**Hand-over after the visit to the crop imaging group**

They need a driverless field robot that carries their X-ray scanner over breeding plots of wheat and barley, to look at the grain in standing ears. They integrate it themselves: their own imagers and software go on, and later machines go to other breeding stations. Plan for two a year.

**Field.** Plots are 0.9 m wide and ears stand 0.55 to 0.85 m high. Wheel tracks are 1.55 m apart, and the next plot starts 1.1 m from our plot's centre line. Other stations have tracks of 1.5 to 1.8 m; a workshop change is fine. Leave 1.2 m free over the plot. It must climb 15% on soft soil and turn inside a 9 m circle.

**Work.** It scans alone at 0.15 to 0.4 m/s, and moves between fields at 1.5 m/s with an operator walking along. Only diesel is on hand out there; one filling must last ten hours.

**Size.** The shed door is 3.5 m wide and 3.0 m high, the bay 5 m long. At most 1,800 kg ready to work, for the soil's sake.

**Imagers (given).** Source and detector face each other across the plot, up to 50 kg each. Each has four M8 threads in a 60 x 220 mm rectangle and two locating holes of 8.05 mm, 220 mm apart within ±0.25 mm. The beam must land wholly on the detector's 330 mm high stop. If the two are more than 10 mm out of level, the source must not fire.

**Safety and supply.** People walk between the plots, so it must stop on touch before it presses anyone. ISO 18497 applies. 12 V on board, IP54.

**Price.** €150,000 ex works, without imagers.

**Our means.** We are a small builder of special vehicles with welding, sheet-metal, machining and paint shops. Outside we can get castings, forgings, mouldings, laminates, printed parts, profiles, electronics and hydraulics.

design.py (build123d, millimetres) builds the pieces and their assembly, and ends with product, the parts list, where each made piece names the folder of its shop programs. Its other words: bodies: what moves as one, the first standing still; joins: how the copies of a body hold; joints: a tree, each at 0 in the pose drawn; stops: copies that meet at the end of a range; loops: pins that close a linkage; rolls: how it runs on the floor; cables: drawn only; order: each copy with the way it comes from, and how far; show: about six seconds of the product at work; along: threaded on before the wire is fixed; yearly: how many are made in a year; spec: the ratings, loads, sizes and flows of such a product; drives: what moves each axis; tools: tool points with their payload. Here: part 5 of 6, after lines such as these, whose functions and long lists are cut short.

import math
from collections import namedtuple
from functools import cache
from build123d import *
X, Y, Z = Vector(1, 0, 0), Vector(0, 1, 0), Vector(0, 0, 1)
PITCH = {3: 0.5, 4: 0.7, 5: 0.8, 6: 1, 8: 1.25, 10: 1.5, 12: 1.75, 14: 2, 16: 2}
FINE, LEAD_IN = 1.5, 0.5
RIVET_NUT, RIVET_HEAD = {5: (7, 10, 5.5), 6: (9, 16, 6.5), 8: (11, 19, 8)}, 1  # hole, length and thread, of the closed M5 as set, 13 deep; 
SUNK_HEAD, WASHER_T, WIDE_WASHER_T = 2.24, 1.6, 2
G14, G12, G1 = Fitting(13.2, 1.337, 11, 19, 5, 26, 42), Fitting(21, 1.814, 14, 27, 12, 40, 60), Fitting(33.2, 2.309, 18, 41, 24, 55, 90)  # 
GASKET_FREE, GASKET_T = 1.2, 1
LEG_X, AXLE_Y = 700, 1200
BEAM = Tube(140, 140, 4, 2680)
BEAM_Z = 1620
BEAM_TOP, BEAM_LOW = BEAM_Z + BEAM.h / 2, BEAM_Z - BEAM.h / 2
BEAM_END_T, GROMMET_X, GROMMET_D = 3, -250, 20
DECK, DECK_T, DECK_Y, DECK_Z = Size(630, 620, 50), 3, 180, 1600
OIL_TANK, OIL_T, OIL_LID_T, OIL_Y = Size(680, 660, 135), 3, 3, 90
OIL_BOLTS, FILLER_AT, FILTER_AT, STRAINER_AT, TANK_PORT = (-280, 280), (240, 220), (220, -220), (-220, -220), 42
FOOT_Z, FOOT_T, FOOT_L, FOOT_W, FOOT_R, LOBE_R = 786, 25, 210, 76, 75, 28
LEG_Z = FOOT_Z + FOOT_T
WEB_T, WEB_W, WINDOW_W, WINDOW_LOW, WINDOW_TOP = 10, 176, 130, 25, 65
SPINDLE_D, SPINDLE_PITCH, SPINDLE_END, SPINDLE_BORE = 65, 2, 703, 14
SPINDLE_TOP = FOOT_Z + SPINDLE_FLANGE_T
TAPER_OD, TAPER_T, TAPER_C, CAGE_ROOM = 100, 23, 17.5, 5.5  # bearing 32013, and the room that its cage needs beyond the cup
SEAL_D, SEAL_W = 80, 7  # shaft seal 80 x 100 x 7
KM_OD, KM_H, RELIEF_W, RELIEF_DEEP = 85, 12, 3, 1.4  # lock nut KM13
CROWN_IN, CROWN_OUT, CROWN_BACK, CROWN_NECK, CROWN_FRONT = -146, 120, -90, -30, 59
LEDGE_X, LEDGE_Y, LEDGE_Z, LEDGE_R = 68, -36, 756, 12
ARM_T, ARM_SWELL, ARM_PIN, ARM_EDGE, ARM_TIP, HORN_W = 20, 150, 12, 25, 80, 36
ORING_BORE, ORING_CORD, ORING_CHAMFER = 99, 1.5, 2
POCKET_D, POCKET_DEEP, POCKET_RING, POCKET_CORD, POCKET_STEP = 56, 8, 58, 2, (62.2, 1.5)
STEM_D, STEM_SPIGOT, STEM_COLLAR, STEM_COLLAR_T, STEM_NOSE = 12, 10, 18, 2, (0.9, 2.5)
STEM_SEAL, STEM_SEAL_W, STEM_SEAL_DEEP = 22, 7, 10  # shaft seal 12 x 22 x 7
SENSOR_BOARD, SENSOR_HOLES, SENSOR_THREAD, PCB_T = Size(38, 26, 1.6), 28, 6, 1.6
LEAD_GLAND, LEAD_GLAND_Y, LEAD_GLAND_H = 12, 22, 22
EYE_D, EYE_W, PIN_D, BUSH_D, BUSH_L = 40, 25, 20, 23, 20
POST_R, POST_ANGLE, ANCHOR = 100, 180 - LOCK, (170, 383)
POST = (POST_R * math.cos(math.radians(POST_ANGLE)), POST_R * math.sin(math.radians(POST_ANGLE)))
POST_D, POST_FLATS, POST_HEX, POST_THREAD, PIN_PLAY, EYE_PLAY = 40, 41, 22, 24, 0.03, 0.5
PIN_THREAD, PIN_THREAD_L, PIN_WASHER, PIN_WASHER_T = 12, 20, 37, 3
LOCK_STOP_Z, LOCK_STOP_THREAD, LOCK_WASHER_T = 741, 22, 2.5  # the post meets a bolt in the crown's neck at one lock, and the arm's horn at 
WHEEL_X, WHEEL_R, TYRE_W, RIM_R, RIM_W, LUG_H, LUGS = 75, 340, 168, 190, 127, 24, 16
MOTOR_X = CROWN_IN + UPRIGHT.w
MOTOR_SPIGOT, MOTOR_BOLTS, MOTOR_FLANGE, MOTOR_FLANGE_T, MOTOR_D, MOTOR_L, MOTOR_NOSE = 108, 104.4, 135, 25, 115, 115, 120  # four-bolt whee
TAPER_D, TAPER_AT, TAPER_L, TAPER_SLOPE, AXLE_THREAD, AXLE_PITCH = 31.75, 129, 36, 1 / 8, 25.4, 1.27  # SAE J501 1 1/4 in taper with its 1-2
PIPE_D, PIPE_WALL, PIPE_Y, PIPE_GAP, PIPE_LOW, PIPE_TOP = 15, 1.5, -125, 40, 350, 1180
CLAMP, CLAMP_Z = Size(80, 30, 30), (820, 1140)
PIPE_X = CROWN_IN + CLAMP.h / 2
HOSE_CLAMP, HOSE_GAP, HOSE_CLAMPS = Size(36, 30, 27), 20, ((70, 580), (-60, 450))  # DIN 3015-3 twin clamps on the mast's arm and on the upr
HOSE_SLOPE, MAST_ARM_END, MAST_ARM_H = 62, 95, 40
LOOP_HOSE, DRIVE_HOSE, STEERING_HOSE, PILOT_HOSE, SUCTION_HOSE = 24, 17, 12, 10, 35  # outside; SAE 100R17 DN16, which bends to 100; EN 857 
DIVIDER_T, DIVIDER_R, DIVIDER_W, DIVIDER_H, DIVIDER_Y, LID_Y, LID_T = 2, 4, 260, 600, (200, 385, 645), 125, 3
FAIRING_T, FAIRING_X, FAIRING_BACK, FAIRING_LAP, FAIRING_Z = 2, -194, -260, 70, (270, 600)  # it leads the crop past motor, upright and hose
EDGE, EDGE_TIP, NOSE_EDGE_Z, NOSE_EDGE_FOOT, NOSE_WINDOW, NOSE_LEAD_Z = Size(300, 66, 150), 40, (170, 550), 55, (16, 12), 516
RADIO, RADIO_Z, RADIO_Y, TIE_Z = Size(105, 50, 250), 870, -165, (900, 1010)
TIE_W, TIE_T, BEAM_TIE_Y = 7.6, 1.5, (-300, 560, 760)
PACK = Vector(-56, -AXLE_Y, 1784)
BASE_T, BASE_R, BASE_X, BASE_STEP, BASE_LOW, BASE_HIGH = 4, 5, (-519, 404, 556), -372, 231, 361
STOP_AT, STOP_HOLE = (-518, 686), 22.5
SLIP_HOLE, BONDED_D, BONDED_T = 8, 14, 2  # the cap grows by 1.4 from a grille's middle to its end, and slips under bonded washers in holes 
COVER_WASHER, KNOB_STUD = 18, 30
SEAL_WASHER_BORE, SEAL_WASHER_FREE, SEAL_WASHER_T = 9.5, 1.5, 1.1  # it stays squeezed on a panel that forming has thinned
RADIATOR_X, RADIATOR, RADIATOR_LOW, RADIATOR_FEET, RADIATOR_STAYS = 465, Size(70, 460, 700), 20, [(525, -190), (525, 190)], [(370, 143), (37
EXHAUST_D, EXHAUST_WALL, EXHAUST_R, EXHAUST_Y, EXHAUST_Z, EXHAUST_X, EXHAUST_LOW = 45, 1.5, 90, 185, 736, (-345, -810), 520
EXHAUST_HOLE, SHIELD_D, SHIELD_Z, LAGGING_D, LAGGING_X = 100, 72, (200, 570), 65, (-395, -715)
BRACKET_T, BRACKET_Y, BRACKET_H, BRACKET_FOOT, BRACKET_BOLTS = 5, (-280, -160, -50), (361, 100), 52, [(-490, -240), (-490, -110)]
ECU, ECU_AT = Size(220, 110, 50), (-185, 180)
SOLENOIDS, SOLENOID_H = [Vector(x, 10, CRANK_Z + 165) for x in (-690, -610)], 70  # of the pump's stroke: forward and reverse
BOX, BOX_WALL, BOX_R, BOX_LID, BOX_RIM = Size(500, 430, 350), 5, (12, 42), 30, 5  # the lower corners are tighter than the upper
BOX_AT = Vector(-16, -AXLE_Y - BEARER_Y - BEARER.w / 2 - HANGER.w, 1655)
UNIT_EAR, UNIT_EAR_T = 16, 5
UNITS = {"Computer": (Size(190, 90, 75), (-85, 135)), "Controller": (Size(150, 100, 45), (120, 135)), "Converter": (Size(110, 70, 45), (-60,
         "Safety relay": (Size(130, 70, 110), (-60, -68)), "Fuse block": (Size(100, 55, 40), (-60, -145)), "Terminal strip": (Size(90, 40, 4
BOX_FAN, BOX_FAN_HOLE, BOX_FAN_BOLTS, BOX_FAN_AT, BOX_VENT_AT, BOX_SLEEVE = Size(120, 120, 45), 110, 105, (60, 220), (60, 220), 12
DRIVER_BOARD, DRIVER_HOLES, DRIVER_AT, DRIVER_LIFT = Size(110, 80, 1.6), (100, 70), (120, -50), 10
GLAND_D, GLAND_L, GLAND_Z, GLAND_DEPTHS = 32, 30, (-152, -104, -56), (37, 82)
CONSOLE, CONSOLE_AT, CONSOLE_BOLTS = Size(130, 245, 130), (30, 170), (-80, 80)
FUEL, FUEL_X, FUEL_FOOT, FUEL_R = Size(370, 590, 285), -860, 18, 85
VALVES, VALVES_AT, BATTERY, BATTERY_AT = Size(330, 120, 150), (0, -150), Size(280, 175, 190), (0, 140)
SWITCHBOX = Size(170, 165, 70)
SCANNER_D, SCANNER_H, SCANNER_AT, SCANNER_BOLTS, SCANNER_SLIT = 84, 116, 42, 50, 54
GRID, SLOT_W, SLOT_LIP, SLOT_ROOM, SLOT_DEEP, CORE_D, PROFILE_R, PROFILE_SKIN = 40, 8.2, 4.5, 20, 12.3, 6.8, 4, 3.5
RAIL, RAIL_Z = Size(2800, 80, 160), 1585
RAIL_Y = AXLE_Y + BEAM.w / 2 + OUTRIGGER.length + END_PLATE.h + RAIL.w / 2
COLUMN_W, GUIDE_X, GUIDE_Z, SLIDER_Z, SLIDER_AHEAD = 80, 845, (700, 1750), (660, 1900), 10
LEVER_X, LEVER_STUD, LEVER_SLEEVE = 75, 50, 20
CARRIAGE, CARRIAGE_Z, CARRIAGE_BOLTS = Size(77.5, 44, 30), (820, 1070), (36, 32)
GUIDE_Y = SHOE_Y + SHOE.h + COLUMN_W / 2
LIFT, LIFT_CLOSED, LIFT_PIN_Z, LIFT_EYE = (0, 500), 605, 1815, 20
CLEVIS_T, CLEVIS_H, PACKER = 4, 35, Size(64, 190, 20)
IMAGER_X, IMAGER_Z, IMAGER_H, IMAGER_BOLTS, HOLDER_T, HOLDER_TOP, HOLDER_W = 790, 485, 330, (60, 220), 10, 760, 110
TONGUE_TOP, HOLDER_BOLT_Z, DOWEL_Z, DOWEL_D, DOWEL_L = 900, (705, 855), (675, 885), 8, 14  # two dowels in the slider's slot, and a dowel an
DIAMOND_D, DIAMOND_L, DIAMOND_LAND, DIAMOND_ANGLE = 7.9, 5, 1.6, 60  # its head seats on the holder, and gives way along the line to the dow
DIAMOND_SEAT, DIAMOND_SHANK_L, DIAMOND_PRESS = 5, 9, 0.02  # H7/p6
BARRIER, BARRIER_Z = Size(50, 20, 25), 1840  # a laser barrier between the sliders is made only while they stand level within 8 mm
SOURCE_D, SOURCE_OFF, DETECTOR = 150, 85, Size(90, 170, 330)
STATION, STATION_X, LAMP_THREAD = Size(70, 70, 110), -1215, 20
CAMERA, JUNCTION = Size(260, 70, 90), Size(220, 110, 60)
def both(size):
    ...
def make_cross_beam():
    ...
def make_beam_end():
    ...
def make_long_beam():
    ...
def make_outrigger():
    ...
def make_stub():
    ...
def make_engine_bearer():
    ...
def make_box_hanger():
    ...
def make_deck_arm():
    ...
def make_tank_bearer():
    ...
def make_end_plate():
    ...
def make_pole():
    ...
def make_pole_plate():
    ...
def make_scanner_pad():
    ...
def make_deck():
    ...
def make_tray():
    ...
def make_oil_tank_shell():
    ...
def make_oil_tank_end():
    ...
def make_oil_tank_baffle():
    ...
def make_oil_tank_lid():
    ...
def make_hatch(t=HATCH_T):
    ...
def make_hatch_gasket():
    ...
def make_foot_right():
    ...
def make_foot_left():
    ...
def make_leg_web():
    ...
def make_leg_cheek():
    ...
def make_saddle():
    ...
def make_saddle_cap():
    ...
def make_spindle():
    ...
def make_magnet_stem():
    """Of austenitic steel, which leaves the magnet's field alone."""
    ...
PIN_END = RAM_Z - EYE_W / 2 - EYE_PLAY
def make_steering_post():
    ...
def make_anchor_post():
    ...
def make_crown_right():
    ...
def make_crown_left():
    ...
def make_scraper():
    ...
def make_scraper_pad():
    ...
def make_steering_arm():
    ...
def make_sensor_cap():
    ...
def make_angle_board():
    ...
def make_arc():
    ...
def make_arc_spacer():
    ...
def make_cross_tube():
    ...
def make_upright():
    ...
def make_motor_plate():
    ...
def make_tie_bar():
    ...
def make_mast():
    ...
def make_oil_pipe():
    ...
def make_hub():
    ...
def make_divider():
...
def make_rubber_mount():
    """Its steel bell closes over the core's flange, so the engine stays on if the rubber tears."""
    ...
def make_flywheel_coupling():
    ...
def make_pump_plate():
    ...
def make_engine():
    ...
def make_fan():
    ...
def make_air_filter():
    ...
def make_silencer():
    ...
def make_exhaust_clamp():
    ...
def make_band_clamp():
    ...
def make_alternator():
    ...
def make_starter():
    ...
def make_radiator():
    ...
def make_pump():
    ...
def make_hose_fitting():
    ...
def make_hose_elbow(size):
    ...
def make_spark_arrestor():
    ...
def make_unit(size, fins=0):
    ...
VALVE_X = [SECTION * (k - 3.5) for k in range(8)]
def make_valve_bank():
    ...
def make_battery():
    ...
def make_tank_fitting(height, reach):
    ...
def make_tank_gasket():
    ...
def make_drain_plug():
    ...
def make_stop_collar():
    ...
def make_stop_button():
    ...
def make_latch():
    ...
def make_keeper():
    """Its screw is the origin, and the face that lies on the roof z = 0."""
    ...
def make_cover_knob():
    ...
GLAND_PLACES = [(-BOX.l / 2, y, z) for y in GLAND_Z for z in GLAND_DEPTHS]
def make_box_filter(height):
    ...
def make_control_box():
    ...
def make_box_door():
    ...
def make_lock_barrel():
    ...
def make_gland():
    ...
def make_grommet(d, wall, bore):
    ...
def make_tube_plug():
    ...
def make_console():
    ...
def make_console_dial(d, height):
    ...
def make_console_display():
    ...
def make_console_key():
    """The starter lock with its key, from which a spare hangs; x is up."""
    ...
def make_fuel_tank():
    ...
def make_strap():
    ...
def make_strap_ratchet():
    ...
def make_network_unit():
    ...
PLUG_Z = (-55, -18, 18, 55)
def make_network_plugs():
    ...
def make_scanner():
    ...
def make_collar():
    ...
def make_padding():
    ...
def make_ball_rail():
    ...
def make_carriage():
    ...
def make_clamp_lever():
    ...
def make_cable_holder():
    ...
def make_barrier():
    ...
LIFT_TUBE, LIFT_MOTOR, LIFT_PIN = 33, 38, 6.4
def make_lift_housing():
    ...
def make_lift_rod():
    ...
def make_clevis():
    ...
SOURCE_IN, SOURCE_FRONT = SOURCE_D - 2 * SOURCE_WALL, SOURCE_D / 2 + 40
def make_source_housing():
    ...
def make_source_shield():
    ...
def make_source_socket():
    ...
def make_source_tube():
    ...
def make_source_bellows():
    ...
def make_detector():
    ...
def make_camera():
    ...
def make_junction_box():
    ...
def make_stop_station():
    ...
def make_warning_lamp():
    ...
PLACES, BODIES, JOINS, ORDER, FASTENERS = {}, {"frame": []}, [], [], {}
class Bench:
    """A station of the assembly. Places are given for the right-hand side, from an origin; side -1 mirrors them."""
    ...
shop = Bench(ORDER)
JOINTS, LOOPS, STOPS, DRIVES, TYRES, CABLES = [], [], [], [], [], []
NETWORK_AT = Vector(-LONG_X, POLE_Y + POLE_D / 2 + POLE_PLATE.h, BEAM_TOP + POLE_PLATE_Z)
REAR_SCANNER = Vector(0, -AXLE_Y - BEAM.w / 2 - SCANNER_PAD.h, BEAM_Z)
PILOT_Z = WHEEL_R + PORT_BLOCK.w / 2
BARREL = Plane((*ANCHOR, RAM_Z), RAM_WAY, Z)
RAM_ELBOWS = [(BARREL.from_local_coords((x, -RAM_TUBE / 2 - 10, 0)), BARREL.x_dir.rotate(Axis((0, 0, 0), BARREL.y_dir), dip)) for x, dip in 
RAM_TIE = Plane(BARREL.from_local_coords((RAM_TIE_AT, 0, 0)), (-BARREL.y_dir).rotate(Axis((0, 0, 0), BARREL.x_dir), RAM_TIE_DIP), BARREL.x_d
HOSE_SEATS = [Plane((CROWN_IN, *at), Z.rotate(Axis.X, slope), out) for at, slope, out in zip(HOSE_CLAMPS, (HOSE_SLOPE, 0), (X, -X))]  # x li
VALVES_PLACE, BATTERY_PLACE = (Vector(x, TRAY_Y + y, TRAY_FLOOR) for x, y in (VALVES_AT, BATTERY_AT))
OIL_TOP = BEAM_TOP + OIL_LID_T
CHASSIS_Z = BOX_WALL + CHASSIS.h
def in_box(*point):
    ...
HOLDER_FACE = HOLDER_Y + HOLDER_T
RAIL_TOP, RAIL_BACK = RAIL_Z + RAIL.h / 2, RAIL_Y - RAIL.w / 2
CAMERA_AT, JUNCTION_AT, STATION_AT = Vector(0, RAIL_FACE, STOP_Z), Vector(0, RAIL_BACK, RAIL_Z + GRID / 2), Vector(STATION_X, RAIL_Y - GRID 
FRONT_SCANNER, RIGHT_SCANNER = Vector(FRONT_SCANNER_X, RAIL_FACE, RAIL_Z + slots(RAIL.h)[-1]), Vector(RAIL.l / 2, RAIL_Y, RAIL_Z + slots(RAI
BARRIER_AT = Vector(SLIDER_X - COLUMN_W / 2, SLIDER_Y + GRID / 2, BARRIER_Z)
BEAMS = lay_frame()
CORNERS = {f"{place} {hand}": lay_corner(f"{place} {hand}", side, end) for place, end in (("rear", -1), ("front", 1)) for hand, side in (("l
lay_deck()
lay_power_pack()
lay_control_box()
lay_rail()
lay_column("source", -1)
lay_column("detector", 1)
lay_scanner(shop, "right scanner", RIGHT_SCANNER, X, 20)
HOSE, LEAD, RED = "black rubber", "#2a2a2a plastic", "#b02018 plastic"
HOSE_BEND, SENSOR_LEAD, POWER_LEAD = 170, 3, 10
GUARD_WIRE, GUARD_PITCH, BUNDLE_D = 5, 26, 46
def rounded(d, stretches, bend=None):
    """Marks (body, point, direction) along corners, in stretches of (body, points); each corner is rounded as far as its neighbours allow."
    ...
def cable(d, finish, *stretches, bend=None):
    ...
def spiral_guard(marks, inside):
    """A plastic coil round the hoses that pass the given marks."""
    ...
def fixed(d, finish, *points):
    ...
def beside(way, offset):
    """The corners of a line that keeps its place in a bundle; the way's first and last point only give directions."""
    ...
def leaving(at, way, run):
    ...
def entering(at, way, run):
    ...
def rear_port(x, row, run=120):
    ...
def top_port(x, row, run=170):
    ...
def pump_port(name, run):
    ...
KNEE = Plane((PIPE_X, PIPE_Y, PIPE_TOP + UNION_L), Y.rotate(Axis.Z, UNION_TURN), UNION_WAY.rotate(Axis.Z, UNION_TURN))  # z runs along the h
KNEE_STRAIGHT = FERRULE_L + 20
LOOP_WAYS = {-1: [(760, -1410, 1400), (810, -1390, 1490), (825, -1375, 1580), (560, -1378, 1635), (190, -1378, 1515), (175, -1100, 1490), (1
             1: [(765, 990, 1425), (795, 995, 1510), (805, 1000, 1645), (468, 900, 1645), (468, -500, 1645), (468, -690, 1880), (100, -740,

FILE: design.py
def lay_corner_lines(name, corner):
    """Drive, steering, brake and drain hoses and the sensors' leads run up the mast, swing free behind the leg, and go on in one slack loop to the valve bank."""
    end = 1 if name.startswith("front") else -1
    way = [corner.way(p) for p in LOOP_WAYS[end]]
    across = (way[1] - way[0]).cross(Y).normalized()
    along_y = across.cross(way[1] - way[0]).normalized()
    on_carrier = lambda *points: (corner.body, [corner.at(p) for p in points])

    def up_mast(x, y, z, over, *before):
        """It turns at the mast's top, to lie so far over the unions' tails."""
        rise = (over - KNEE.to_local_coords(Vector(x, y, KNEE.origin.Z)).Y) / KNEE.y_dir.Z
        bend = Vector(x, y, KNEE.origin.Z + rise)
        return on_carrier(*before, (x, y, z), bend, bend + KNEE.z_dir * (KNEE_STRAIGHT + 20 - KNEE.to_local_coords(bend).Z))

    def on_frame(place, section, row):
        port = (rear_port if end < 0 else top_port)(corner.side * VALVE_X[section], row + (end > 0))
        return beside(way, across * corner.side * place[0] + along_y * place[1]) + port

    def line(d, finish, start, *place):
        CABLES.append({"d": d, "finish": finish, "through": [mark for stretch in (*start, ("frame", on_frame(*place))) for mark in rounded(d, [stretch], HOSE_BEND)]})

    for k, (y, place) in enumerate(zip(both(PIPE_GAP), (-3, 14))):
        line(DRIVE_HOSE, HOSE, [on_carrier(*(KNEE.origin + Y * y + KNEE.z_dir * run for run in (FERRULE_L, KNEE_STRAIGHT)))], (0, place), 7, k)
    slope, half = Y.rotate(Axis.X, HOSE_SLOPE), HOSE_CLAMP.w / 2
    for k, ((seat, outlet), tied) in enumerate(zip(RAM_ELBOWS, hoses_on_barrel()[::-1])):
        port = leaving(seat - BARREL.y_dir * G14.rise + outlet * G14.reach, outlet, 28) + [RAM_TIE.from_local_coords(tied + Z * z) for z in (-45, TIE_W)]
        a, b = (clamp.from_local_coords((HOSE_GAP * (0.5 - k), 0, HOSE_CLAMP.h / 2)) for clamp in HOSE_SEATS)
        clamped = [a + slope * half, a - slope * half, a - slope * 40, b + Y * (68 + 10 * k), b + Y * half, b - Y * half, b - Y * 25]
        line(STEERING_HOSE, HOSE, [(f"{name} cylinder", [corner.at(p) for p in port]), up_mast(CROWN_IN + 6, PIPE_Y - 47 - 12.5 * k, b.Z, 8 - 26 * k, *clamped)], (11 - 22 * k, -13), 6, k)
    for k, y in enumerate(PILOT_PORTS):
        line(PILOT_HOSE, HOSE, [up_mast(CROWN_IN + 17, PIPE_Y - 46 - 10.5 * k, 520, 12 - 34 * k, *leaving((PIPE_X, y, PILOT_Z + NIPPLE_L), Z, 25))], (13.5 - 27 * k, 5.5), 5, k)
    speed = leaving((MOTOR_X - MOTOR_L + 20, 0, WHEEL_R + MOTOR_D / 2), Z, 20)
    edge = [(WHEEL_X, DIVIDER_Y[2] - 7.5, NOSE_LEAD_Z), (WHEEL_X, DIVIDER_Y[2] - 40, NOSE_LEAD_Z), (-46, 385, 500), (-46, 215, 465), (-50, 170, 455), (-186, 90, 425)]
    for k, run in enumerate((speed, edge)):
        line(SENSOR_LEAD, LEAD, [up_mast(CROWN_IN + 16 + 3 * k, PIPE_Y - 63.5, 440, -32 - 4 * k, *run, (-165 - 20 * k, -170, 415))], (10 - 20 * k, 15.5), 4, 0)
    plug_z = SPINDLE_TOP - PCB_T - 2.5
    up_leg = [(0, SENSOR_BOARD.w / 2 - 1, plug_z), (0, LEAD_GLAND_Y, plug_z), (0, LEAD_GLAND_Y, LEG_Z + 60), (-76, WEB_T, LEG_Z + 90), (-76, WEB_T, 1370)]
    on = [(-76, 140, 1500), (-260, 140, 1540)] if end < 0 else [(-30, 25, 1430), (20, -130, 1480)]
    cable(SENSOR_LEAD, LEAD, ("frame", [corner.at(p) for p in up_leg + on] + on_frame((0, -16), 4, 1)[4 if end < 0 else 1:]), bend=HOSE_BEND)
    spiral_guard(rounded(DRIVE_HOSE, [("frame", way[:5])], HOSE_BEND)[:-1], BUNDLE_D)


def in_pack(*points):
    return [PACK + p for p in points]


def lay_engine_lines():
    for corner in CORNERS.items():
        lay_corner_lines(*corner)
    strainer, tank = (Vector(x, OIL_Y + y, OIL_TOP + GASKET_T) for x, y in (STRAINER_AT, FILTER_AT))
    fixed(LOOP_HOSE, HOSE, *pump_port("forward", 35), (-985, -1440, 1925), (-1065, -1200, 1810), (-985, -960, 1700), (-660, -840, 1720), (-420, -805, 1915), *top_port(VALVE_X[0], 0, 180))
    fixed(LOOP_HOSE, HOSE, *pump_port("reverse", 60), (-940, -1400, 1700), (-860, -1435, 1490), (-520, -1430, 1620), (-80, -1430, 1515), (-65, -1090, 1510), *rear_port(VALVE_X[3], 2, 110))
    spiral_guard(CABLES[-1]["through"][2:8], LOOP_HOSE + 3)
    fixed(SUCTION_HOSE, HOSE, *pump_port("suction", 170), (-1200, -1060, 1830), (-1080, -880, 1670), (-640, -480, 1690), *entering(strainer + (-32, 0, 45), -X, 260))
    fixed(18, HOSE, *pump_port("steering", 150), (-1235, -1040, 1850), (-1150, -900, 1730), (-700, -760, 1740), (-430, -775, 1945), *top_port(VALVE_X[1], 0, 210))
    fixed(STEERING_HOSE, HOSE, *pump_port("brake", 130), (-720, -800, 1790), (-430, -795, 1970), *top_port(VALVE_X[2], 0, 235))
    fixed(PIPE_D, "zinc steel", pump_port("charge", 1)[0], pump_port("filter in", 1)[0])
    fixed(16, HOSE, *pump_port("filter out", 95), *pump_port("feed", 100)[::-1])
    cooler = RADIATOR_X - RADIATOR.l / 2
    fixed(18, HOSE, *pump_port("drain", 175), *in_pack((-540, 255, 110), (200, 255, 110), (300, 190, 100), (cooler, 190, 100)))
    fixed(18, HOSE, *in_pack((cooler, 190, 45), (300, 190, 45), (200, 255, 45), (-700, 255, 45)), (-760, -700, 1830), (-430, -290, 1790), (-60, -250, 1760), *entering(tank + (-32, 0, 45), -X, 130))
    fixed(LOOP_HOSE, HOSE, *top_port(VALVE_X[7], 0, 250)[::-1], *entering(tank + Z * 70, Z, 220))
    for z in (0, 16):  # fuel, and its return
        fixed(12, HOSE, *leaving((FUEL_X, DECK_Y - FUEL.w / 2, 1740 + z), -Y, 150), (-690, -650, 1780 + z), *in_pack((-600, 235, 66 + z), (-350, 215, 66 + z), (-200, 215, 180 + z), (-200, 130, 180 + z)))
    fixed(34, HOSE, *in_pack((100, 0, 570), (100, 0, 675), (cooler, 0, 675)))
    fixed(34, HOSE, *in_pack((220, 60, 150), (300, 60, 130), (360, 60, 80), (cooler, 60, 80)))
    post_z, post_y = BATTERY_PLACE.Z + BATTERY.h + 18, BATTERY_PLACE.Y - BATTERY.w / 2 + 25
    plus, minus = (Vector(x, post_y, post_z) for x in both(BATTERY.l - 60))
    fixed(POWER_LEAD, RED, *leaving(plus, Z, 60), (-330, -560, 1960), (-640, -820, 1960), *in_pack((-600, 215, 200), (-300, 215, 200), (-300, 215, 250)))
    fixed(POWER_LEAD, LEAD, *leaving(minus, Z, 80), (-330, -580, 1980), (-660, -820, 1980), *in_pack((-620, 195, 150), (-360, 195, 150), (-360, 130, 150)))
    ecu_face = BASE_X[0] - BRACKET_T - ECU.h
    fixed(14, LEAD, *in_pack((ecu_face + 25, ECU_AT[0] + 35, ECU_AT[1] + ECU.l / 2), (ecu_face + 25, ECU_AT[0] + 35, 420), (-400, -80, 430), (-380, -80, 430)))
    plug = in_box(-BOX.l / 2 - CONSOLE.l / 2 - 20, CONSOLE_AT[0] - CONSOLE.w / 2 - 95, CONSOLE_AT[1] - 30)
    fixed(22, LEAD, *in_pack((ecu_face, -205, 85), (-820, -230, 70)), (-890, -1445, 1690), (-700, -1465, 1600), (-540, -1520, 1620), plug + (-190, 0, 25), plug + (-22, 0, 25))
    spiral_guard(CABLES[-1]["through"][2:7], LOOP_HOSE + 3)
    fixed(6, LEAD, *leaving(minus + (9, 0, -9), X, 55), BATTERY_PLACE + (BATTERY.l / 2 + 35, 0, 70), BATTERY_PLACE + (BATTERY.l / 2 + 14, 0, UNIT_EAR_T + 3))  # earth strap to the frame
    return plus, minus


def on_unit(name, x=0, y=0, run=30):
    """The last two points of a lead that is plugged into the top of a unit in the control box."""
    size, at = UNITS[name]
    return entering(in_box(at[0] + x, at[1] + y, CHASSIS_Z + size.h), -Y, run)

def on_board(x, y, run=60):
    return entering(in_box(DRIVER_AT[0] + x, DRIVER_AT[1] + y, CHASSIS_Z + DRIVER_LIFT + PCB_T + 10), -Y, run)


def via_gland(k, shift, d):
    """From outside the control box to inside it, and on to the room in front of the units."""
    at = in_box(*GLAND_PLACES[k]) + shift
    inside = at + X * (30 + 3.5 * d + 40 * (k % 2 == 0))
    return [at - X * (GLAND_L + 5 * d), at - X * GLAND_L, at + X * (BOX_WALL + 7), inside, Vector(inside.X, BOX_AT.Y - 200 - 12 * k, inside.Z)]


def scanner_side(at, out, side):
    """The first points of a lead that leaves the side of a scanner under a bracket."""
    back = Plane(at, out.cross(Z), Z)
    return leaving(back.from_local_coords(SCANNER_SEAT - SHELF_UP * 17 + X * side * SCANNER_D / 2), back.x_dir * side, 22)


def lay_box_wiring(plus, minus):
    under = lambda x, z=1530: [(x, -1100, z), (x, -1470, z - 10)]
    link = lambda d, finish, start, end: fixed(d, finish, *start[::-1], *end)
    relay = lambda x, y, run=95: on_unit("Safety relay", x, y, run)
    board_end, ecu_face = DRIVER_BOARD.l / 2 - 10, BASE_X[0] - BRACKET_T - ECU.h
    loop = lambda k: [(-720, -1450 - 3 * k, 1700 + 9 * k), (-520, -1480 - 3 * k, 1600 + 9 * k)]
    # Supply
    fixed(POWER_LEAD, RED, *leaving(plus + (0, 12, -9), -X, 120), (-260, -700, 1700), (-290, -950, 1530), *under(-345, 1520), *via_gland(0, (0, 0, 5.2), POWER_LEAD), *on_unit("Fuse block", -20, -2, 150))
    fixed(POWER_LEAD, LEAD, *leaving(minus + (0, -9, -9), -Y, 45), (-235, -570, 1765), (-245, -720, 1700), (-275, -950, 1530), *under(-320, 1520), *via_gland(0, (0, 0, -5.2), POWER_LEAD), *on_unit("Fuse block", -20, -16, 150))
    fixed(8, LEAD, *in_pack((70, -205, 330), (-380, -205, 330), (-500, -205, 420), (-620, -215, 390), (-625, -260, 150)), *loop(2), *via_gland(4, (0, 4.5, 3), 8), *on_unit("Fuse block", -20, 14, 195))
    link(POWER_LEAD, RED, on_unit("Fuse block", 40, 12, 215), on_unit("Converter", 40, -20, 210))
    link(POWER_LEAD, RED, on_unit("Fuse block", 40, -12, 125), relay(40, -22, 55))
    link(5, RED, on_unit("Fuse block", 22, 12, 235), on_unit("Controller", 60, -30, 230))
    link(5, RED, on_unit("Converter", 30, 20, 70), on_unit("Computer", 0, -20, 40))
    link(6, RED, on_unit("Converter", 45, 5, 150), on_unit("Terminal strip", 0, 10, 150))
    link(6, RED, on_unit("Converter", 10, -20, 105), relay(10, 22, 40))
    link(4, LEAD, on_unit("Converter", -20, -20, 190), entering(in_box(BOX_FAN_AT[0] - 50, BOX_WALL - BOX.w / 2 + BOX_FAN.h, BOX_FAN_AT[1] + 25), Z, 50))
    # What the safety relay switches
    fixed(POWER_LEAD, LEAD, *rear_port(VALVE_X[0], 2, 60)[::-1], (-215, -1000, 1560), *under(-265), (-330, -1500, 1500), *via_gland(2, (0, 0, -5), POWER_LEAD), *relay(-20, -22, 105))
    for k, (solenoid, shift) in enumerate(zip(SOLENOIDS, ((0, 6.5, -1), (0, 1.5, -6.5)))):
        fixed(5, LEAD, *leaving(PACK + solenoid + Z * SOLENOID_H, Z, 45), *in_pack((14 * k - 660, -190, 520), (8 * k - 655, -230, 150)), *loop(-k), *via_gland(3, shift, 5), *relay(-50, -8 * k, 110 - 10 * k))
    fixed(6, LEAD, *in_pack((ecu_face, -170, 100), (-680, -200, 90)), *loop(3), *via_gland(4, (0, -4.5, 3), 6), *relay(-50, 22, 125))
    link(6, RED, relay(55, 22, 35), on_board(-board_end, 20, 123))
    link(8, RED, relay(55, 0, 50), on_unit("Terminal strip", -15, -10, 115))
    link(5, LEAD, on_unit("Controller", -60, -30, 130), relay(30, 22, 65))
    # What trips it
    fixed(8, LEAD, *rear_port(VALVE_X[2], 2, 50)[::-1], (-235, -950, 1650), (-250, -1040, 1560), *under(-252, 1515), (-325, -1512, 1520), *via_gland(2, (0, 4, 4.5), 8), *relay(0, -22, 85))
    link(8, LEAD, on_unit("Terminal strip", -33, -10, 130), relay(30, 0, 80))
    button = PACK + (STOP_AT[0], 30 - CAP_HALF, STOP_AT[1])
    fixed(6, LEAD, *leaving(button, Y, 50), *in_pack((-510, -220, 440), (-630, -240, 380), (-630, -245, 150)), *loop(1), *via_gland(3, (0, -5, -3), 6), *relay(-30, 0, 120))
    socket = HEAD_EYE.from_local_coords((SCANNER_D / 2, 0, HEAD_SEAT - 22)) + (-BEAM.length / 2, 0, BEAM_Z)
    scanner = lambda end: [socket + Y * end * AXLE_Y, *((x, end * AXLE_Y, BEAM_Z - 30) for x in (200 - BEAM.length / 2, GROMMET_X)), (GROMMET_X, end * AXLE_Y, BEAM_LOW - 30)]
    cable(6, LEAD, ("frame", [*scanner(-1), (-320, -1480, 1510), *via_gland(4, (0, 0, -5), 6), *relay(-30, 22, 135)]), bend=24)
    cable(6, LEAD, ("frame", [*scanner(1), (-100, 1700, 1540), *entering(JUNCTION_AT + (-20, -JUNCTION.h, -20), -Y, 100)]), bend=24)
    fixed(6, LEAD, *scanner_side(REAR_SCANNER, -Y, 1), (-110, -1460, 1560), (-340, -1475, 1575), *via_gland(5, (0, 0, 4), 6), *relay(-10, 22, 145))
    mast = CORNERS["rear left"]
    aerial = lambda y: (mast.body, [mast.at((RADIO_X + RADIO.w / 2, RADIO_Y + y, RADIO_Z + RADIO.h + z)) for z in (0, 50)])
    cable(4, "#5aa040 plastic", aerial(-20), ("frame", [(-785, -1465, 1340), (-780, -1465, 1470), (-570, -1470, 1650), *via_gland(5, (0, 3, -3), 4), *relay(-10, 0, 155)]))
    cable(4, "white plastic", aerial(-35), ("frame", [(-760, -1465, 1400), (-880, -1470, 1530), (-700, -1495, 1560), *via_gland(5, (0, -3, -3), 4), *on_unit("Fuse block", 0, 0, 230)]))
    fixed(5, LEAD, *leaving(in_box(-BOX.l / 2 - 40, CONSOLE_AT[0] - 5, CONSOLE_AT[1]), X, 90), *relay(-50, -22, 45))
    # Commands and data
    fixed(6, LEAD, *rear_port(VALVE_X[1], 2, 60)[::-1], (-200, -1000, 1580), *under(-280, 1538), (-335, -1490, 1535), *via_gland(2, (0, -4.5, 4.5), 6), *on_unit("Controller", -40, -20, 175))
    fixed(16, LEAD, *leaving(JUNCTION_AT + (-60, -JUNCTION.h, -20), -Y, 160), (-330, 1500, 1535), (-385, 1300, 1541), (-385, -1100, 1541), (-385, -1450, 1510), *via_gland(1, (0, 0, 0), 16), *on_unit("Terminal strip", -33, 8, 160))
    for x, y, run, end in ((35, 10, 40, on_board(board_end, 24, 73)), (45, 0, 55, on_board(board_end, 0, 88)), (35, -10, 25, on_board(board_end, -20, 58)), (15, 10, 110, on_unit("Computer", 30, 20, 80))):
        link(5, LEAD, on_unit("Terminal strip", x, y, run), end)
    network = [NETWORK_AT + (-SWITCHBOX.l / 2 - 60, SWITCHBOX.h / 2, z) for z in PLUG_Z]
    fixed(8, "#58c0e8 plastic", *leaving(network[3], -X, 70), (-620, 1600, 1900), (-470, 1480, 1730), (-310, 1440, 1700), (-310, 1370, 1545), (-371, 1280, 1545), (-371, -1100, 1545), (-360, -1480, 1525), *via_gland(3, (0, 0, 5), 8), *on_unit("Computer", -60, -20, 150))
    fixed(6, LEAD, *leaving(network[2], -X, 80), (-800, 1900, 1900), (-850, 2095, RAIL_TOP + 20), (-500, 2095, RAIL_TOP + 5), *junction(-40, -12))
    link(5, LEAD, on_unit("Computer", 60, 0), on_unit("Controller", -40, 20, 60))
    link(5, LEAD, on_unit("Controller", 40, 20), on_board(-board_end, -20, 53))
    fixed(8, LEAD, *leaving(in_box(-BOX.l / 2 - 40, CONSOLE_AT[0] + 3, CONSOLE_AT[1]), X, 200), *on_unit("Controller", 0, 20, 115))


def junction(x, y):
    """The last points of a lead that comes along the top of the rail into the junction box."""
    top = JUNCTION_AT + (x, y - JUNCTION.h / 2, JUNCTION.w / 2)
    return [(x + math.copysign(170, x), RAIL_Y + y, RAIL_TOP + 12), top + (0, 0, 65), top]


def lay_rail_wiring():
    on_rail = lambda x, y: (x, RAIL_Y + y, RAIL_TOP + 7)
    fixed(6, LEAD, *junction(-60, -20)[::-1], on_rail(STATION_X + 150, -20), STATION_AT + (STATION.l / 2 + 50, 0, 40), STATION_AT + (STATION.l / 2, 0, 40))
    fixed(8, LEAD, *leaving(JUNCTION_AT + (0, -JUNCTION.h / 2, JUNCTION.w / 2), Z, 60), *entering(CAMERA_AT + (0, CAMERA.h / 2, CAMERA.w / 2), Z, 120))
    lead = scanner_side(FRONT_SCANNER, Y, 1)
    fixed(6, LEAD, *lead, lead[1] + Z * 135, *junction(80, 24))
    lead = scanner_side(RIGHT_SCANNER, X, 1)
    fixed(6, LEAD, *lead, lead[1] + Z * 135, on_rail(RAIL.l / 2 - 80, -20), *junction(60, -20))
    for name, side in (("source", -1), ("detector", 1)):
        site, column, slider, arch = Bench(ORDER, side=side), f"{name} column", f"{name} slider", LIFT_PIN_Z + 40
        mirrored = lambda *points: [site.at(p) for p in points]

        def to_column(d, finish, k, *on):
            x, y = GUIDE_X + 55, RAIL_BACK - 30 - 12 * k
            sag = mirrored(on_rail(500, 12 * k), (580, y, 1700), (600, y, 1360), (x, y, 1360))
            cable(d, finish, ("frame", [*junction(side * (20 + 30 * k), 12 * k)[::-1], *sag]), (column, mirrored((x, y, 1802 if k else arch))), *on)

        motor = (GUIDE_X, HOLDER_FACE + CLEVIS_H + LIFT_MOTOR)
        to_column(6, LEAD, 0, (column, mirrored((GUIDE_X + 55, motor[1], arch), (*motor, arch), (*motor, LIFT_PIN_Z - 12))))
        top, front = IMAGER_Z + IMAGER_H / 2, HOLDER_FACE + (SOURCE_OFF + SOURCE_FRONT if side < 0 else DETECTOR.w)
        head, socket = BARRIER_AT + (-BARRIER.h / 2, 0, -BARRIER.l / 2), (IMAGER_X - 25, HOLDER_FACE + SOURCE_OFF + 20)
        cable(4, LEAD, (slider, mirrored(head, (head.X, head.Y, top + 70), (head.X, socket[1], top + 40), (*socket, top + 40), (*socket, top))), bend=24)
        cable(SENSOR_LEAD, LEAD, (slider, mirrored(*leaving((IMAGER_X, front + EDGE.h / 2, IMAGER_Z + EDGE.l / 2), Z, 35), *entering((IMAGER_X, front - 20, top - 10 * (side < 0)), Z, 25))))
        down = mirrored((GUIDE_X + 55, GUIDE_Y, 1802), (GUIDE_X + 55, GUIDE_Y, 1000))
        if side < 0:
            to_column(4, LEAD, 1, (column, mirrored((GUIDE_X + 75, GUIDE_Y - GRID / 2, 1765), (GUIDE_X + GRID / 2 + 19, GUIDE_Y - GRID / 2, 1765))))
            plug = (IMAGER_X + 35, HOLDER_FACE + SOURCE_OFF + SOURCE_D / 2 + 20, IMAGER_Z + 90)
            to_column(8, "#c8c4c0 plastic", 2, (column, down), (slider, mirrored(*entering(plug, X, 110))))  # cut to length: a spare loop would hang over the next plot
        else:
            to_column(10, "#8c8c90 plastic", 1, (column, down), (slider, mirrored((GUIDE_X + 130, HOLDER_FACE + 130, 620), (IMAGER_X + 110, HOLDER_FACE + 130, 560), (IMAGER_X + DETECTOR.l / 2, HOLDER_FACE + 130, 560))))


lay_box_wiring(*lay_engine_lines())
lay_rail_wiring()


def copies(piece, part):
    return [place * part for place in PLACES[piece]]


if __name__ == "__main__":
    assembly = Compound(children=[
        *copies("Cross beam", make_cross_beam()),  # Cross beam
        *copies("Long beam", make_long_beam()),  # Long beam
        *copies("Beam end", make_beam_end()),  # Beam end
        *copies("Stub", make_stub()),  # Stub
        *copies("Scanner pad", make_scanner_pad()),  # Scanner pad
        *copies("Engine bearer", make_engine_bearer()),  # Engine bearer
        *copies("Box hanger", make_box_hanger()),  # Box hanger
        *copies("Deck arm", make_deck_arm()),  # Deck arm
        *copies("Tank bearer", make_tank_bearer()),  # Tank bearer
        *copies("Outrigger", make_outrigger()),  # Outrigger
        *copies("End plate", make_end_plate()),  # End plate
        *copies("Pole", make_pole()),  # Pole
        *copies("Pole plate", make_pole_plate()),  # Pole plate
        *copies("Foot left", make_foot_left()),  # Foot left
        *copies("Leg web", make_leg_web()),  # Leg web
        *copies("Leg cheek", make_leg_cheek()),  # Leg cheek
        *copies("Saddle", make_saddle()),  # Saddle
        *copies("Spindle", make_spindle()),  # Spindle
        *copies("Stem seal", make_shaft_seal(STEM_D, STEM_SEAL, STEM_SEAL_W)),  # Stem seal
        *copies("Pocket O-ring", make_o_ring(POCKET_RING, POCKET_CORD)),  # Pocket O-ring
        *copies("Lead gland", make_lead_gland()),  # Lead gland
        *copies("Magnet stem", make_magnet_stem()),  # Magnet stem
        *copies("Magnet", make_magnet()),  # Magnet
        *copies("Steering post", make_steering_post()),  # Steering post
        *copies("Crown left", make_crown_left()),  # Crown left
        *copies("Upright", make_upright()),  # Upright
        *copies("Motor plate", make_motor_plate()),  # Motor plate
        *copies("Tie bar", make_tie_bar()),  # Tie bar
        *copies("Mast", make_mast()),  # Mast
        *copies("Arc", make_arc()),  # Arc
        *copies("Cross tube", make_cross_tube()),  # Cross tube
        *copies("Scraper", make_scraper()),  # Scraper
        *copies("Scraper pad", make_scraper_pad()),  # Scraper pad
        *copies("Tube plug", make_tube_plug()),  # Tube plug
        *copies("Arc spacer", make_arc_spacer()),  # Arc spacer
        *copies("Circlip", make_circlip()),  # Circlip
        *copies("Bearing cup", make_bearing_cup()),  # Bearing cup
        *copies("Bearing cone", make_bearing_cone()),  # Bearing cone
        *copies("Spindle seal", make_shaft_seal(SEAL_D, TAPER_OD, SEAL_W)),  # Spindle seal
        *copies("Grease nipple", make_grease_nipple()),  # Grease nipple
        *copies("Vent valve", make_vent_valve()),  # Vent valve
        *copies("Stop washer", make_ring(24, 13, LOCK_WASHER_T)),  # Stop washer
        *copies("Steering arm", make_steering_arm()),  # Steering arm
        *copies("Spring pin", make_spring_pin()),  # Spring pin
        *copies("Anchor post", make_anchor_post()),  # Anchor post
        *copies("Spindle nut", make_spindle_nut()),  # Spindle nut
        *copies("Sensor cap", make_sensor_cap()),  # Sensor cap
        *copies("O-ring", make_o_ring(ORING_BORE, ORING_CORD)),  # O-ring
        *copies("Angle board", make_angle_board()),  # Angle board
        *copies("Steering cylinder", make_ram_barrel()),  # Steering cylinder
        *copies("Steering cylinder rod", make_ram_rod()),  # Steering cylinder rod
        *copies("Eye bush", make_ring(BUSH_D, PIN_D, BUSH_L)),  # Eye bush
        *copies("Steering elbow", make_hose_elbow(G14)),  # Steering elbow
        *copies("Pin washer", make_ring(PIN_WASHER, 13, PIN_WASHER_T)),  # Pin washer
        *copies("Wheel motor", make_motor_housing()),  # Wheel motor
        *copies("Wheel motor shaft", make_motor_shaft()),  # Wheel motor shaft
        *copies("Hub", make_hub()),  # Hub
        *copies("Axle nut", make_hex_nut(36, AXLE_THREAD, AXLE_NUT_H)),  # Axle nut
        *copies("Tyre", make_tyre()),  # Tyre
        *copies("Rim", make_rim()),  # Rim
        *copies("Brake fitting", make_brake_fitting()),  # Brake fitting
        *copies("Pipe clamp", make_twin_clamp(CLAMP, PIPE_D, PIPE_GAP, 8)),  # Pipe clamp
        *copies("Hose clamp", make_twin_clamp(HOSE_CLAMP, STEERING_HOSE, HOSE_GAP, 6)),  # Hose clamp
        *copies("Hose tie", make_hose_tie()),  # Hose tie
        *copies("Cylinder tie", make_cylinder_tie()),  # Cylinder tie
        *copies("Oil pipe", make_oil_pipe()),  # Oil pipe
        *copies("Pipe union", make_pipe_union()),  # Pipe union
        *copies("Divider", make_divider()),  # Divider
        *copies("Divider lid", make_divider_lid()),  # Divider lid
        *copies("Guide rod", make_guide_rod()),  # Guide rod
        *copies("Nose edge", make_nose_edge()),  # Nose edge
        *copies("Fairing left", make_fairing_left()),  # Fairing left
        *copies("Fairing right", make_fairing_right()),  # Fairing right
        *copies("Fairing spacer", make_ring(12, 6.4, MAST_BACK - FAIRING_X)),  # Fairing spacer
        *copies("Radio", make_radio()),  # Radio
        *copies("Cable tie", make_cable_tie()),  # Cable tie
        *copies("Saddle cap", make_saddle_cap()),  # Saddle cap
        *copies("Foot right", make_foot_right()),  # Foot right
        *copies("Crown right", make_crown_right()),  # Crown right
        *copies("Mast tie", make_mast_tie()),  # Mast tie
        *copies("Deck", make_deck()),  # Deck
        *copies("Fuel tank", make_fuel_tank()),  # Fuel tank
        *copies("Tank strap", make_strap()),  # Tank strap
        *copies("Strap ratchet", make_strap_ratchet()),  # Strap ratchet
        *copies("Tray", make_tray()),  # Tray
        *copies("Valve bank", make_valve_bank()),  # Valve bank
        *copies("Battery", make_battery()),  # Battery
        *copies("Oil tank shell", make_oil_tank_shell()),  # Oil tank shell
        *copies("Oil tank end", make_oil_tank_end()),  # Oil tank end
        *copies("Oil tank baffle", make_oil_tank_baffle()),  # Oil tank baffle
        *copies("Drain plug", make_drain_plug()),  # Drain plug
        *copies("Oil tank lid", make_oil_tank_lid()),  # Oil tank lid
        *copies("Hatch gasket", make_hatch_gasket()),  # Hatch gasket
        *copies("Hatch", make_hatch()),  # Hatch
        *copies("Tank gasket", make_tank_gasket()),  # Tank gasket
        *copies("Filler breather", make_tank_fitting(60, 40)),  # Filler breather
        *copies("Return filter", make_tank_fitting(70, 120)),  # Return filter
        *copies("Suction strainer", make_tank_fitting(70, 120)),  # Suction strainer
        *copies("Network unit", make_network_unit()),  # Network unit
        *copies("Network plugs", make_network_plugs()),  # Network plugs
        *copies("Trunk tie", make_beam_tie(trunk=True)),  # Trunk tie
        *copies("Beam tie", make_beam_tie()),  # Beam tie
        *copies("Stub tie", make_stub_tie()),  # Stub tie
        *copies("Grommet", make_grommet(GROMMET_D, BEAM.wall, 8)),  # Grommet
        *copies("Padding", make_padding()),  # Padding
        *copies("Collar", make_collar()),  # Collar
        *copies("Guard head", make_guard_head()),  # Guard head
        *copies("Scanner bracket", make_scanner_bracket()),  # Scanner bracket
        *copies("Safety scanner", make_scanner()),  # Safety scanner
        *copies("Washer", make_ring(12, 6.4, WASHER_T)),  # Washer
        *copies("Rubber mount", make_rubber_mount()),  # Rubber mount
        *copies("Capsule base", make_capsule_base()),  # Capsule base
        *copies("Tab pocket", make_tab_pocket()),  # Tab pocket
        *copies("Corner bracket", make_corner_bracket()),  # Corner bracket
        *copies("Engine", make_engine()),  # Engine
        *copies("Air filter", make_air_filter()),  # Air filter
        *copies("Silencer", make_silencer()),  # Silencer
        *copies("Alternator", make_alternator()),  # Alternator
        *copies("Starter", make_starter()),  # Starter
        *copies("Fan", make_fan()),  # Fan
        *copies("Flywheel coupling", make_flywheel_coupling()),  # Flywheel coupling
        *copies("Pump plate", make_pump_plate()),  # Pump plate
        *copies("Radiator", make_radiator()),  # Radiator
        *copies("Radiator baffle", make_radiator_baffle()),  # Radiator baffle
        *copies("Engine controller", make_unit(ECU, 5)),  # Engine controller
        *copies("Capsule stay", make_capsule_stay()),  # Capsule stay
        *copies("Exhaust clamp", make_exhaust_clamp()),  # Exhaust clamp
        *copies("Pump end cap", make_pump_end_cap()),  # Pump end cap
        *copies("Stop collar", make_stop_collar()),  # Stop collar
        *copies("Stop button", make_stop_button()),  # Stop button
        *copies("Panel nut", make_hex_nut(27, 22, 6)),  # Panel nut
        *copies("Radiator end cap", make_radiator_end_cap()),  # Radiator end cap
        *copies("Air grille", make_air_grille()),  # Air grille
        *copies("Side grille", make_side_grille()),  # Side grille
        *copies("Cover spacer", make_cover_spacer()),  # Cover spacer
        *copies("Roof", make_roof()),  # Roof
        *copies("Keeper", make_keeper()),  # Keeper
        *copies("Sealing washer", make_ring(COVER_WASHER, SEAL_WASHER_BORE, SEAL_WASHER_FREE)),  # Sealing washer
        *copies("Cover washer", make_ring(COVER_WASHER, 6.4, WASHER_T)),  # Cover washer
        *copies("Bonded washer", make_ring(BONDED_D, 4.3, BONDED_T)),  # Bonded washer
        *copies("Service cover", make_service_cover()),  # Service cover
        *copies("Scoop back", make_scoop_back()),  # Scoop back
        *copies("Cover tab", make_cover_tab()),  # Cover tab
        *copies("Latch", make_latch()),  # Latch
        *copies("Cover knob", make_cover_knob()),  # Cover knob
        *copies("Inner cover", make_inner_cover()),  # Inner cover
        *copies("Pump", make_pump()),  # Pump
        *copies("Hose elbow", make_hose_elbow(G12)),  # Hose elbow
        *copies("Suction elbow", make_hose_elbow(G1)),  # Suction elbow
        *copies("Hose fitting", make_hose_fitting()),  # Hose fitting
        *copies("Tail pipe", make_tail_pipe()),  # Tail pipe
        *copies("Spark arrestor", make_spark_arrestor()),  # Spark arrestor
        *copies("Band clamp", make_band_clamp()),  # Band clamp
        *copies("Heat shield", make_heat_shield()),  # Heat shield
        *copies("Exhaust stay", make_exhaust_stay()),  # Exhaust stay
        *copies("Lagging", make_ring(LAGGING_D, EXHAUST_D, LAGGING_X[0] - LAGGING_X[1])),  # Lagging
        *copies("Control box", make_control_box()),  # Control box
        *copies("Cable gland", make_gland()),  # Cable gland
        *copies("Gland nut", make_hex_nut(36, GLAND_D, 4)),  # Gland nut
        *copies("Box sleeve", make_ring(BOX_SLEEVE, 8.4, BOX_WALL)),  # Box sleeve
        *copies("Console", make_console()),  # Console
        *copies("Console display", make_console_display()),  # Console display
        *copies("Console key", make_console_key()),  # Console key
        *copies("Console switch", make_console_dial(46, 8)),  # Console switch
        *copies("Chassis plate", make_chassis_plate()),  # Chassis plate
        *copies("Computer", make_unit(UNITS["Computer"][0], 5)),  # Computer
        *copies("Controller", make_unit(UNITS["Controller"][0])),  # Controller
        *copies("Converter", make_unit(UNITS["Converter"][0], 5)),  # Converter
        *copies("Safety relay", make_unit(UNITS["Safety relay"][0])),  # Safety relay
        *copies("Fuse block", make_unit(UNITS["Fuse block"][0])),  # Fuse block
        *copies("Terminal strip", make_unit(UNITS["Terminal strip"][0])),  # Terminal strip
        *copies("Board spacer", make_ring(6, 3.2, DRIVER_LIFT)),  # Board spacer
        *copies("Driver board", make_driver_board()),  # Driver board
        *copies("Box fan", make_box_filter(BOX_FAN.h)),  # Box fan
        *copies("Box vent", make_box_filter(16)),  # Box vent
        *copies("Box door", make_box_door()),  # Box door
        *copies("Lock barrel", make_lock_barrel()),  # Lock barrel
        *copies("Sensor rail", make_sensor_rail()),  # Sensor rail
        *copies("Camera head", make_camera()),  # Camera head
        *copies("Junction box", make_junction_box()),  # Junction box
        *copies("Station button", make_stop_button()),  # Station button
        *copies("Stop station", make_stop_station()),  # Stop station
        *copies("Stop block", make_stop_block()),  # Stop block
        *copies("Guide column", make_guide_column()),  # Guide column
        *copies("Column shoe", make_column_shoe()),  # Column shoe
        *copies("Lever sleeve", make_ring(LEVER_SLEEVE, 8.4, CARRIAGE.h)),  # Lever sleeve
        *copies("Clamp lever", make_clamp_lever()),  # Clamp lever
        *copies("Ball rail", make_ball_rail()),  # Ball rail
        *copies("Carriage", make_carriage()),  # Carriage
        *copies("Packer", make_packer()),  # Packer
        *copies("Lift bracket", make_clevis()),  # Lift bracket
        *copies("Warning lamp", make_warning_lamp()),  # Warning lamp
        *copies("Carriage plate", make_carriage_plate()),  # Carriage plate
        *copies("Slider column", make_slider_column()),  # Slider column
        *copies("Wide washer", make_ring(24, 8.4, WIDE_WASHER_T)),  # Wide washer
        *copies("Barrier receiver", make_barrier()),  # Barrier receiver
        *copies("Barrier emitter", make_barrier()),  # Barrier emitter
        *copies("Cable holder", make_cable_holder()),  # Cable holder
        *copies("Imager holder", make_imager_holder()),  # Imager holder
        *copies("Dowel", make_dowel()),  # Dowel
        *copies("Diamond pin", make_diamond_pin()),  # Diamond pin
        *copies("Contact edge", make_contact_edge()),  # Contact edge
        *copies("Source housing", make_source_housing()),  # Source housing
        *copies("Source shield", make_source_shield()),  # Source shield
        *copies("Source socket", make_source_socket()),  # Source socket
        *copies("Source tube", make_source_tube()),  # Source tube
        *copies("Source bellows", make_source_bellows()),  # Source bellows
        *copies("Collimator", make_collimator()),  # Collimator
        *copies("Lift actuator", make_lift_housing()),  # Lift actuator
        *copies("Lift rod", make_lift_rod()),  # Lift rod
        *copies("Detector", make_detector()),  # Detector
        *copies("Bolt M10x12", make_bolt(10, 12)),  # Bolt M10x12
        *copies("Bolt M12x20", make_bolt(12, 20)),  # Bolt M12x20
        *copies("Bolt M12x25", make_bolt(12, 25)),  # Bolt M12x25
        *copies("Bolt M12x60", make_bolt(12, 60)),  # Bolt M12x60
        *copies("Bolt M12x110", make_bolt(12, 110)),  # Bolt M12x110
        *copies("Bolt M14x25", make_bolt(14, 25)),  # Bolt M14x25
        *copies("Button screw M4x12", make_button_screw(4, 12)),  # Button screw M4x12
        *copies("Button screw M4x16", make_button_screw(4, 16)),  # Button screw M4x16
        *copies("Button screw M5x12", make_button_screw(5, 12)),  # Button screw M5x12
        *copies("Button screw M5x16", make_button_screw(5, 16)),  # Button screw M5x16
        *copies("Button screw M6x12", make_button_screw(6, 12)),  # Button screw M6x12
        *copies("Button screw M6x16", make_button_screw(6, 16)),  # Button screw M6x16

        *copies("Button screw M6x20", make_button_screw(6, 20)),  # Button screw M6x20
        *copies("Button screw M6x30", make_button_screw(6, 30)),  # Button screw M6x30
        *copies("Button screw M6x50", make_button_screw(6, 50)),  # Button screw M6x50
        *copies("Button screw M8x20", make_button_screw(8, 20)),  # Button screw M8x20
        *copies("Button screw M8x25", make_button_screw(8, 25)),  # Button screw M8x25
        *copies("Button screw M8x30", make_button_screw(8, 30)),  # Button screw M8x30
        *copies("Cap screw M3x6", make_cap_screw(3, 6)),  # Cap screw M3x6
        *copies("Cap screw M3x16", make_cap_screw(3, 16)),  # Cap screw M3x16
        *copies("Cap screw M5x10", make_cap_screw(5, 10)),  # Cap screw M5x10
        *copies("Cap screw M5x12", make_cap_screw(5, 12)),  # Cap screw M5x12
        *copies("Cap screw M5x16", make_cap_screw(5, 16)),  # Cap screw M5x16
        *copies("Cap screw M5x20", make_cap_screw(5, 20)),  # Cap screw M5x20
        *copies("Cap screw M6x12", make_cap_screw(6, 12)),  # Cap screw M6x12
        *copies("Cap screw M6x16", make_cap_screw(6, 16)),  # Cap screw M6x16
        *copies("Cap screw M6x25", make_cap_screw(6, 25)),  # Cap screw M6x25
        *copies("Cap screw M6x35", make_cap_screw(6, 35)),  # Cap screw M6x35
        *copies("Cap screw M8x12", make_cap_screw(8, 12)),  # Cap screw M8x12
        *copies("Cap screw M8x16", make_cap_screw(8, 16)),  # Cap screw M8x16
        *copies("Cap screw M8x20", make_cap_screw(8, 20)),  # Cap screw M8x20
        *copies("Cap screw M8x25", make_cap_screw(8, 25)),  # Cap screw M8x25
        *copies("Cap screw M8x30", make_cap_screw(8, 30)),  # Cap screw M8x30
        *copies("Cap screw M8x40", make_cap_screw(8, 40)),  # Cap screw M8x40
        *copies("Cap screw M8x90", make_cap_screw(8, 90)),  # Cap screw M8x90
        *copies("Cap screw M10x30", make_cap_screw(10, 30)),  # Cap screw M10x30
        *copies("Cap screw M12x25", make_cap_screw(12, 25)),  # Cap screw M12x25
        *copies("Cap screw M12x40", make_cap_screw(12, 40)),  # Cap screw M12x40
        *copies("Cap screw M12x45", make_cap_screw(12, 45)),  # Cap screw M12x45
        *copies("Lock nut M4", make_lock_nut(4)),  # Lock nut M4
        *copies("Lock nut M6", make_lock_nut(6)),  # Lock nut M6
        *copies("Lock nut M8", make_lock_nut(8)),  # Lock nut M8
        *copies("Lock nut M12", make_lock_nut(12)),  # Lock nut M12
        *copies("Rivet nut M5", make_rivet_nut(5)),  # Rivet nut M5
        *copies("Rivet nut M6", make_rivet_nut(6)),  # Rivet nut M6
        *copies("Rivet nut M8", make_rivet_nut(8)),  # Rivet nut M8
        *copies("Slot nut M5", make_slot_nut(5)),  # Slot nut M5
        *copies("Slot nut M6", make_slot_nut(6)),  # Slot nut M6
        *copies("Slot nut M8", make_slot_nut(8)),  # Slot nut M8
        *copies("Sunk screw M5x16", make_sunk_screw(5, 16)),  # Sunk screw M5x16
        *copies("Sunk screw M8x20", make_sunk_screw(8, 20)),  # Sunk screw M8x20
    ])


def threads(d, points, way, depth, male=False, pitch=None):
    return [{"male": male, "d": d, "pitch": pitch or PITCH[d], "from": Vector(p), "to": Vector(p) + way * depth} for p in points]


def port_threads(size, points, way):
    return threads(size.d, points, way, size.thread + 1, pitch=size.pitch)


def fitting_thread(size):
    return threads(size.d, [(0, 0, 0)], -Z, size.thread, True, size.pitch)


def post_threads(seat, plate_t):
    return threads(POST_THREAD, [(0, 0, RELIEF_W)], Z, plate_t - 1 - RELIEF_W, True, FINE) + threads(PIN_THREAD, [(0, 0, PIN_END - seat - RELIEF_W)], -Z, PIN_THREAD_L - RELIEF_W, True)


def made(material, finish, *pieces, **more):
    return {piece: {"folder": piece.lower().replace(" ", "_"), "material": material, "finish": finish, **more} for piece in pieces}


def unit(name, material, finish, grams, thread=(), **more):
    return {"bought": name, "material": material, "finish": finish, "grams": grams, **({"threads": thread} if thread else {}), **more}


S355, S235, ALU, CRMO = "structural steel S355", "mild steel S235", "aluminium 6061-T6", "alloy steel 42CrMo4"
WHITE, GREEN, BLACK, GREY, ZINC = "#f2f0ea paint", "#2c6a2a paint", "#1d1b1a paint", "#b3b3b6 plastic", "zinc steel"
DARK = "#1d1b1a plastic"
MOTOR = "hydraulic orbital wheel motor 250 cm3, 1 1/4 in taper shaft, with spring-applied disc brake, its own brake and drain ports, and speed sensor"
RAM = "hydraulic cylinder 40/25 x 150, eye ends bored 23, 180 bar"
TAPER = "taper roller bearing 32013, 65 x 100 x 23, static rating 127 kN"
WHEEL = "wheel 6.5/80-15 with tractor tread, on a five-bolt rim 94/140, 650 kg"
DIESEL = "three-cylinder diesel engine 25 kW, SAE 5, with fan, air filter, insulated silencer, starter, stop solenoid and alternator 12 V 55 A"
SOURCE = "X-ray monoblock 80 kV 100 W with generator and interlock input, supply 24 V"
ACTUATOR = "self-locking linear actuator 12 V 3.5 A, 1200 N, 10 mm/s, 500 stroke, with end switches and 10k potentiometer"
GUIDE = "profile rail and carriage 20, standard, 880 long, 17.8 kN"
STRAP = "ratchet strap 35 mm"
STOP = "emergency stop mushroom 40 mm with yellow collar, for a 22 mm hole, 2 NC"
PANEL = "engine console 12 V with display, starter lock, X-ray key and throttle, on brass inserts"
NETWORK = "Ethernet and satellite positioning unit 24 V 8 W, IP67, with M12 plugs"
DOOR = "door with seal, hinges and cam lock for tool box 500 x 430"

product = {
    "name": "Field phenotyping robot",
    "yearly": 2,
    "pieces": {
        **made(S355, WHITE, "Cross beam", "Long beam", "Outrigger", "Stub", "Engine bearer", "Box hanger", "Deck arm", "Tank bearer", "End plate", "Scanner pad", "Leg web", "Leg cheek", "Arc", "Upright", "Motor plate", "Tie bar", "Mast", "Cross tube", "Crown right", "Crown left", "Saddle", "Saddle cap"),
        **made(S355, GREEN, "Guide rod"),
        **made(S355, BLACK, "Capsule base", "Tab pocket"),
        **made(S355, WHITE, "Foot right", threads=threads(POST_THREAD, [(*POST, 0)], Z, FOOT_T, pitch=FINE)),
        **made(S355, WHITE, "Foot left", threads=threads(POST_THREAD, [(-POST[0], POST[1], 0)], Z, FOOT_T, pitch=FINE)),
        **made(S355, BLACK, "Steering arm", threads=threads(POST_THREAD, [(*ANCHOR, -ARM_T / 2)], Z, ARM_T, pitch=FINE)),
        **made(S235, WHITE, "Beam end", "Pole", "Pole plate", "Arc spacer", "Deck", "Tray"),
        **made(S235, "#3a4038 paint", "Oil tank shell", "Oil tank end", "Oil tank lid", "Oil tank baffle", "Hatch"),
        **made(S235, GREEN, "Divider", "Divider lid"),
        **made(S235, BLACK, "Cover tab", "Capsule stay", "Side grille", "Air grille"),
        **made("ASA", DARK, "Scoop back"),
        **made(S235, ZINC, "Corner bracket", "Carriage plate", "Scanner bracket"),
        **made(S235, "#4a4038 paint", "Oil pipe"),
        **made("stainless steel 304", "blackened steel", "Tail pipe", "Exhaust stay"),
        **made("stainless steel 304", "stainless steel", "Heat shield"),
        **made("stainless steel 303", "stainless steel", "Magnet stem"),
        **made("aluminium 5052-H32", GREEN, "Fairing right", "Fairing left"),
        **made("aluminium 5052-H32", "aluminium", "Radiator baffle"),
        **made(CRMO, "blackened steel", "Spindle"),
        **made(CRMO, "blackened steel", "Steering post", threads=post_threads(FOOT_Z, FOOT_T)),
        **made(CRMO, "blackened steel", "Anchor post", threads=post_threads(LEDGE_Z - ARM_T, ARM_T)),
        **made("steel C45", ZINC, "Hub"),
        **made(ALU, "aluminium", "Sensor cap", "Column shoe", "Stop block", "Imager holder", "Packer", "Chassis plate"),
        **made("aluminium 6063-T6", "aluminium", "Sensor rail", "Guide column", "Slider column"),
        **made("brass C360", "brass", "Collimator"),
        **made("ASA", GREY, "Pump end cap", "Radiator end cap", "Roof", "Service cover", "Inner cover"),
        **made("PA12", "#ecd820 paint", "Guard head"),
        **made("FR4", "green plastic", "Angle board", "Driver board"),
        **made(S355, WHITE, "Scraper", "Scraper pad"),
        **made("stainless steel 303", "stainless steel", "Cover spacer"),
        **FASTENERS,  # screws and posts without a lock nut go in with thread locker
        **{f"Rivet nut M{d}": unit(f"blind rivet nut M{d}, countersunk head, {'closed end, ' if d == 5 else ''}sheet 3-5.5, steel", "zinc steel", ZINC, d * d // 9, threads(d, [(0, 0, thread - length)], -Z, thread + 3 * (d == 5)))
           for d, (_, length, thread) in RIVET_NUT.items()},
        "Spring pin": unit("slotted spring pin ISO 8752 12 x 40, heavy duty, 104.1 kN", "spring steel", "blackened steel", 22),
        "O-ring": {"bought": f"ORING {ORING_BORE}x{ORING_CORD}"},
        "Pocket O-ring": {"bought": f"ORING {POCKET_RING}x{POCKET_CORD}"},
        "Lead gland": {"bought": "GLAND M12"},
        "Dowel": {"bought": f"ISO2338 {DOWEL_D}x{DOWEL_L}"},
        "Diamond pin": unit(f"diamond locating pin, press-fit shank {DIAMOND_SEAT} p6 x {DIAMOND_SHANK_L}, head {DIAMOND_D} x {DIAMOND_L}, lands {DIAMOND_LAND}, stainless", "stainless steel", "stainless steel", 3),
        "Stop washer": {"bought": "ISO7089 M12"},
        "Pin washer": unit("large washer ISO7093 M12, 37 x 3, zinc steel", "zinc steel", ZINC, 22),
        "Wide washer": unit("large washer ISO7093 M8, 24 x 2, zinc steel", "zinc steel", ZINC, 6),
        **{f"Slot nut M{d}": unit(f"T-slot nut for profile, slot 8, M{d}, drop-in with ball, steel", "mild steel", ZINC, 13, threads(d, [(0, 0, NUT_RIB)], -Z, NUT_RIB + NUT.h)) for d in (5, 6, 8)},
        "Magnet": {"bought": "MAGNET 6x3"},  # magnetised across its diameter
        "Circlip": unit("bore circlip DIN 472 100 x 3, groove 103.5 x 3.15", "spring steel", "blackened steel", 43),
        "Bearing cup": unit(TAPER, "bearing steel 100Cr6", "ground steel", 210),
        "Bearing cone": unit(TAPER, "bearing steel 100Cr6", "ground steel", 420),
        "Spindle seal": unit("rotary shaft seal 80 x 100 x 7, type A, nbr", "rubber", "black rubber", 45),
        "Stem seal": unit("rotary shaft seal 12 x 22 x 7, type A, nbr", "rubber", "black rubber", 4),
        "Spindle nut": unit("self-locking round nut KM13, M65 x 2", "steel", "blackened steel", 200, threads(SPINDLE_D, [(0, 0, 0)], Z, KM_H, pitch=SPINDLE_PITCH)),
        "Vent valve": unit("grease relief valve M6 x 1, 0.3 bar", "zinc steel", ZINC, 4, threads(6, [(0, 0, 0)], -Z, 5.5, True)),
        "Grease nipple": unit("cone-head grease nipple M6 x 1", "zinc steel", ZINC, 3, threads(6, [(0, 0, 0)], -Z, 5.5, True)),
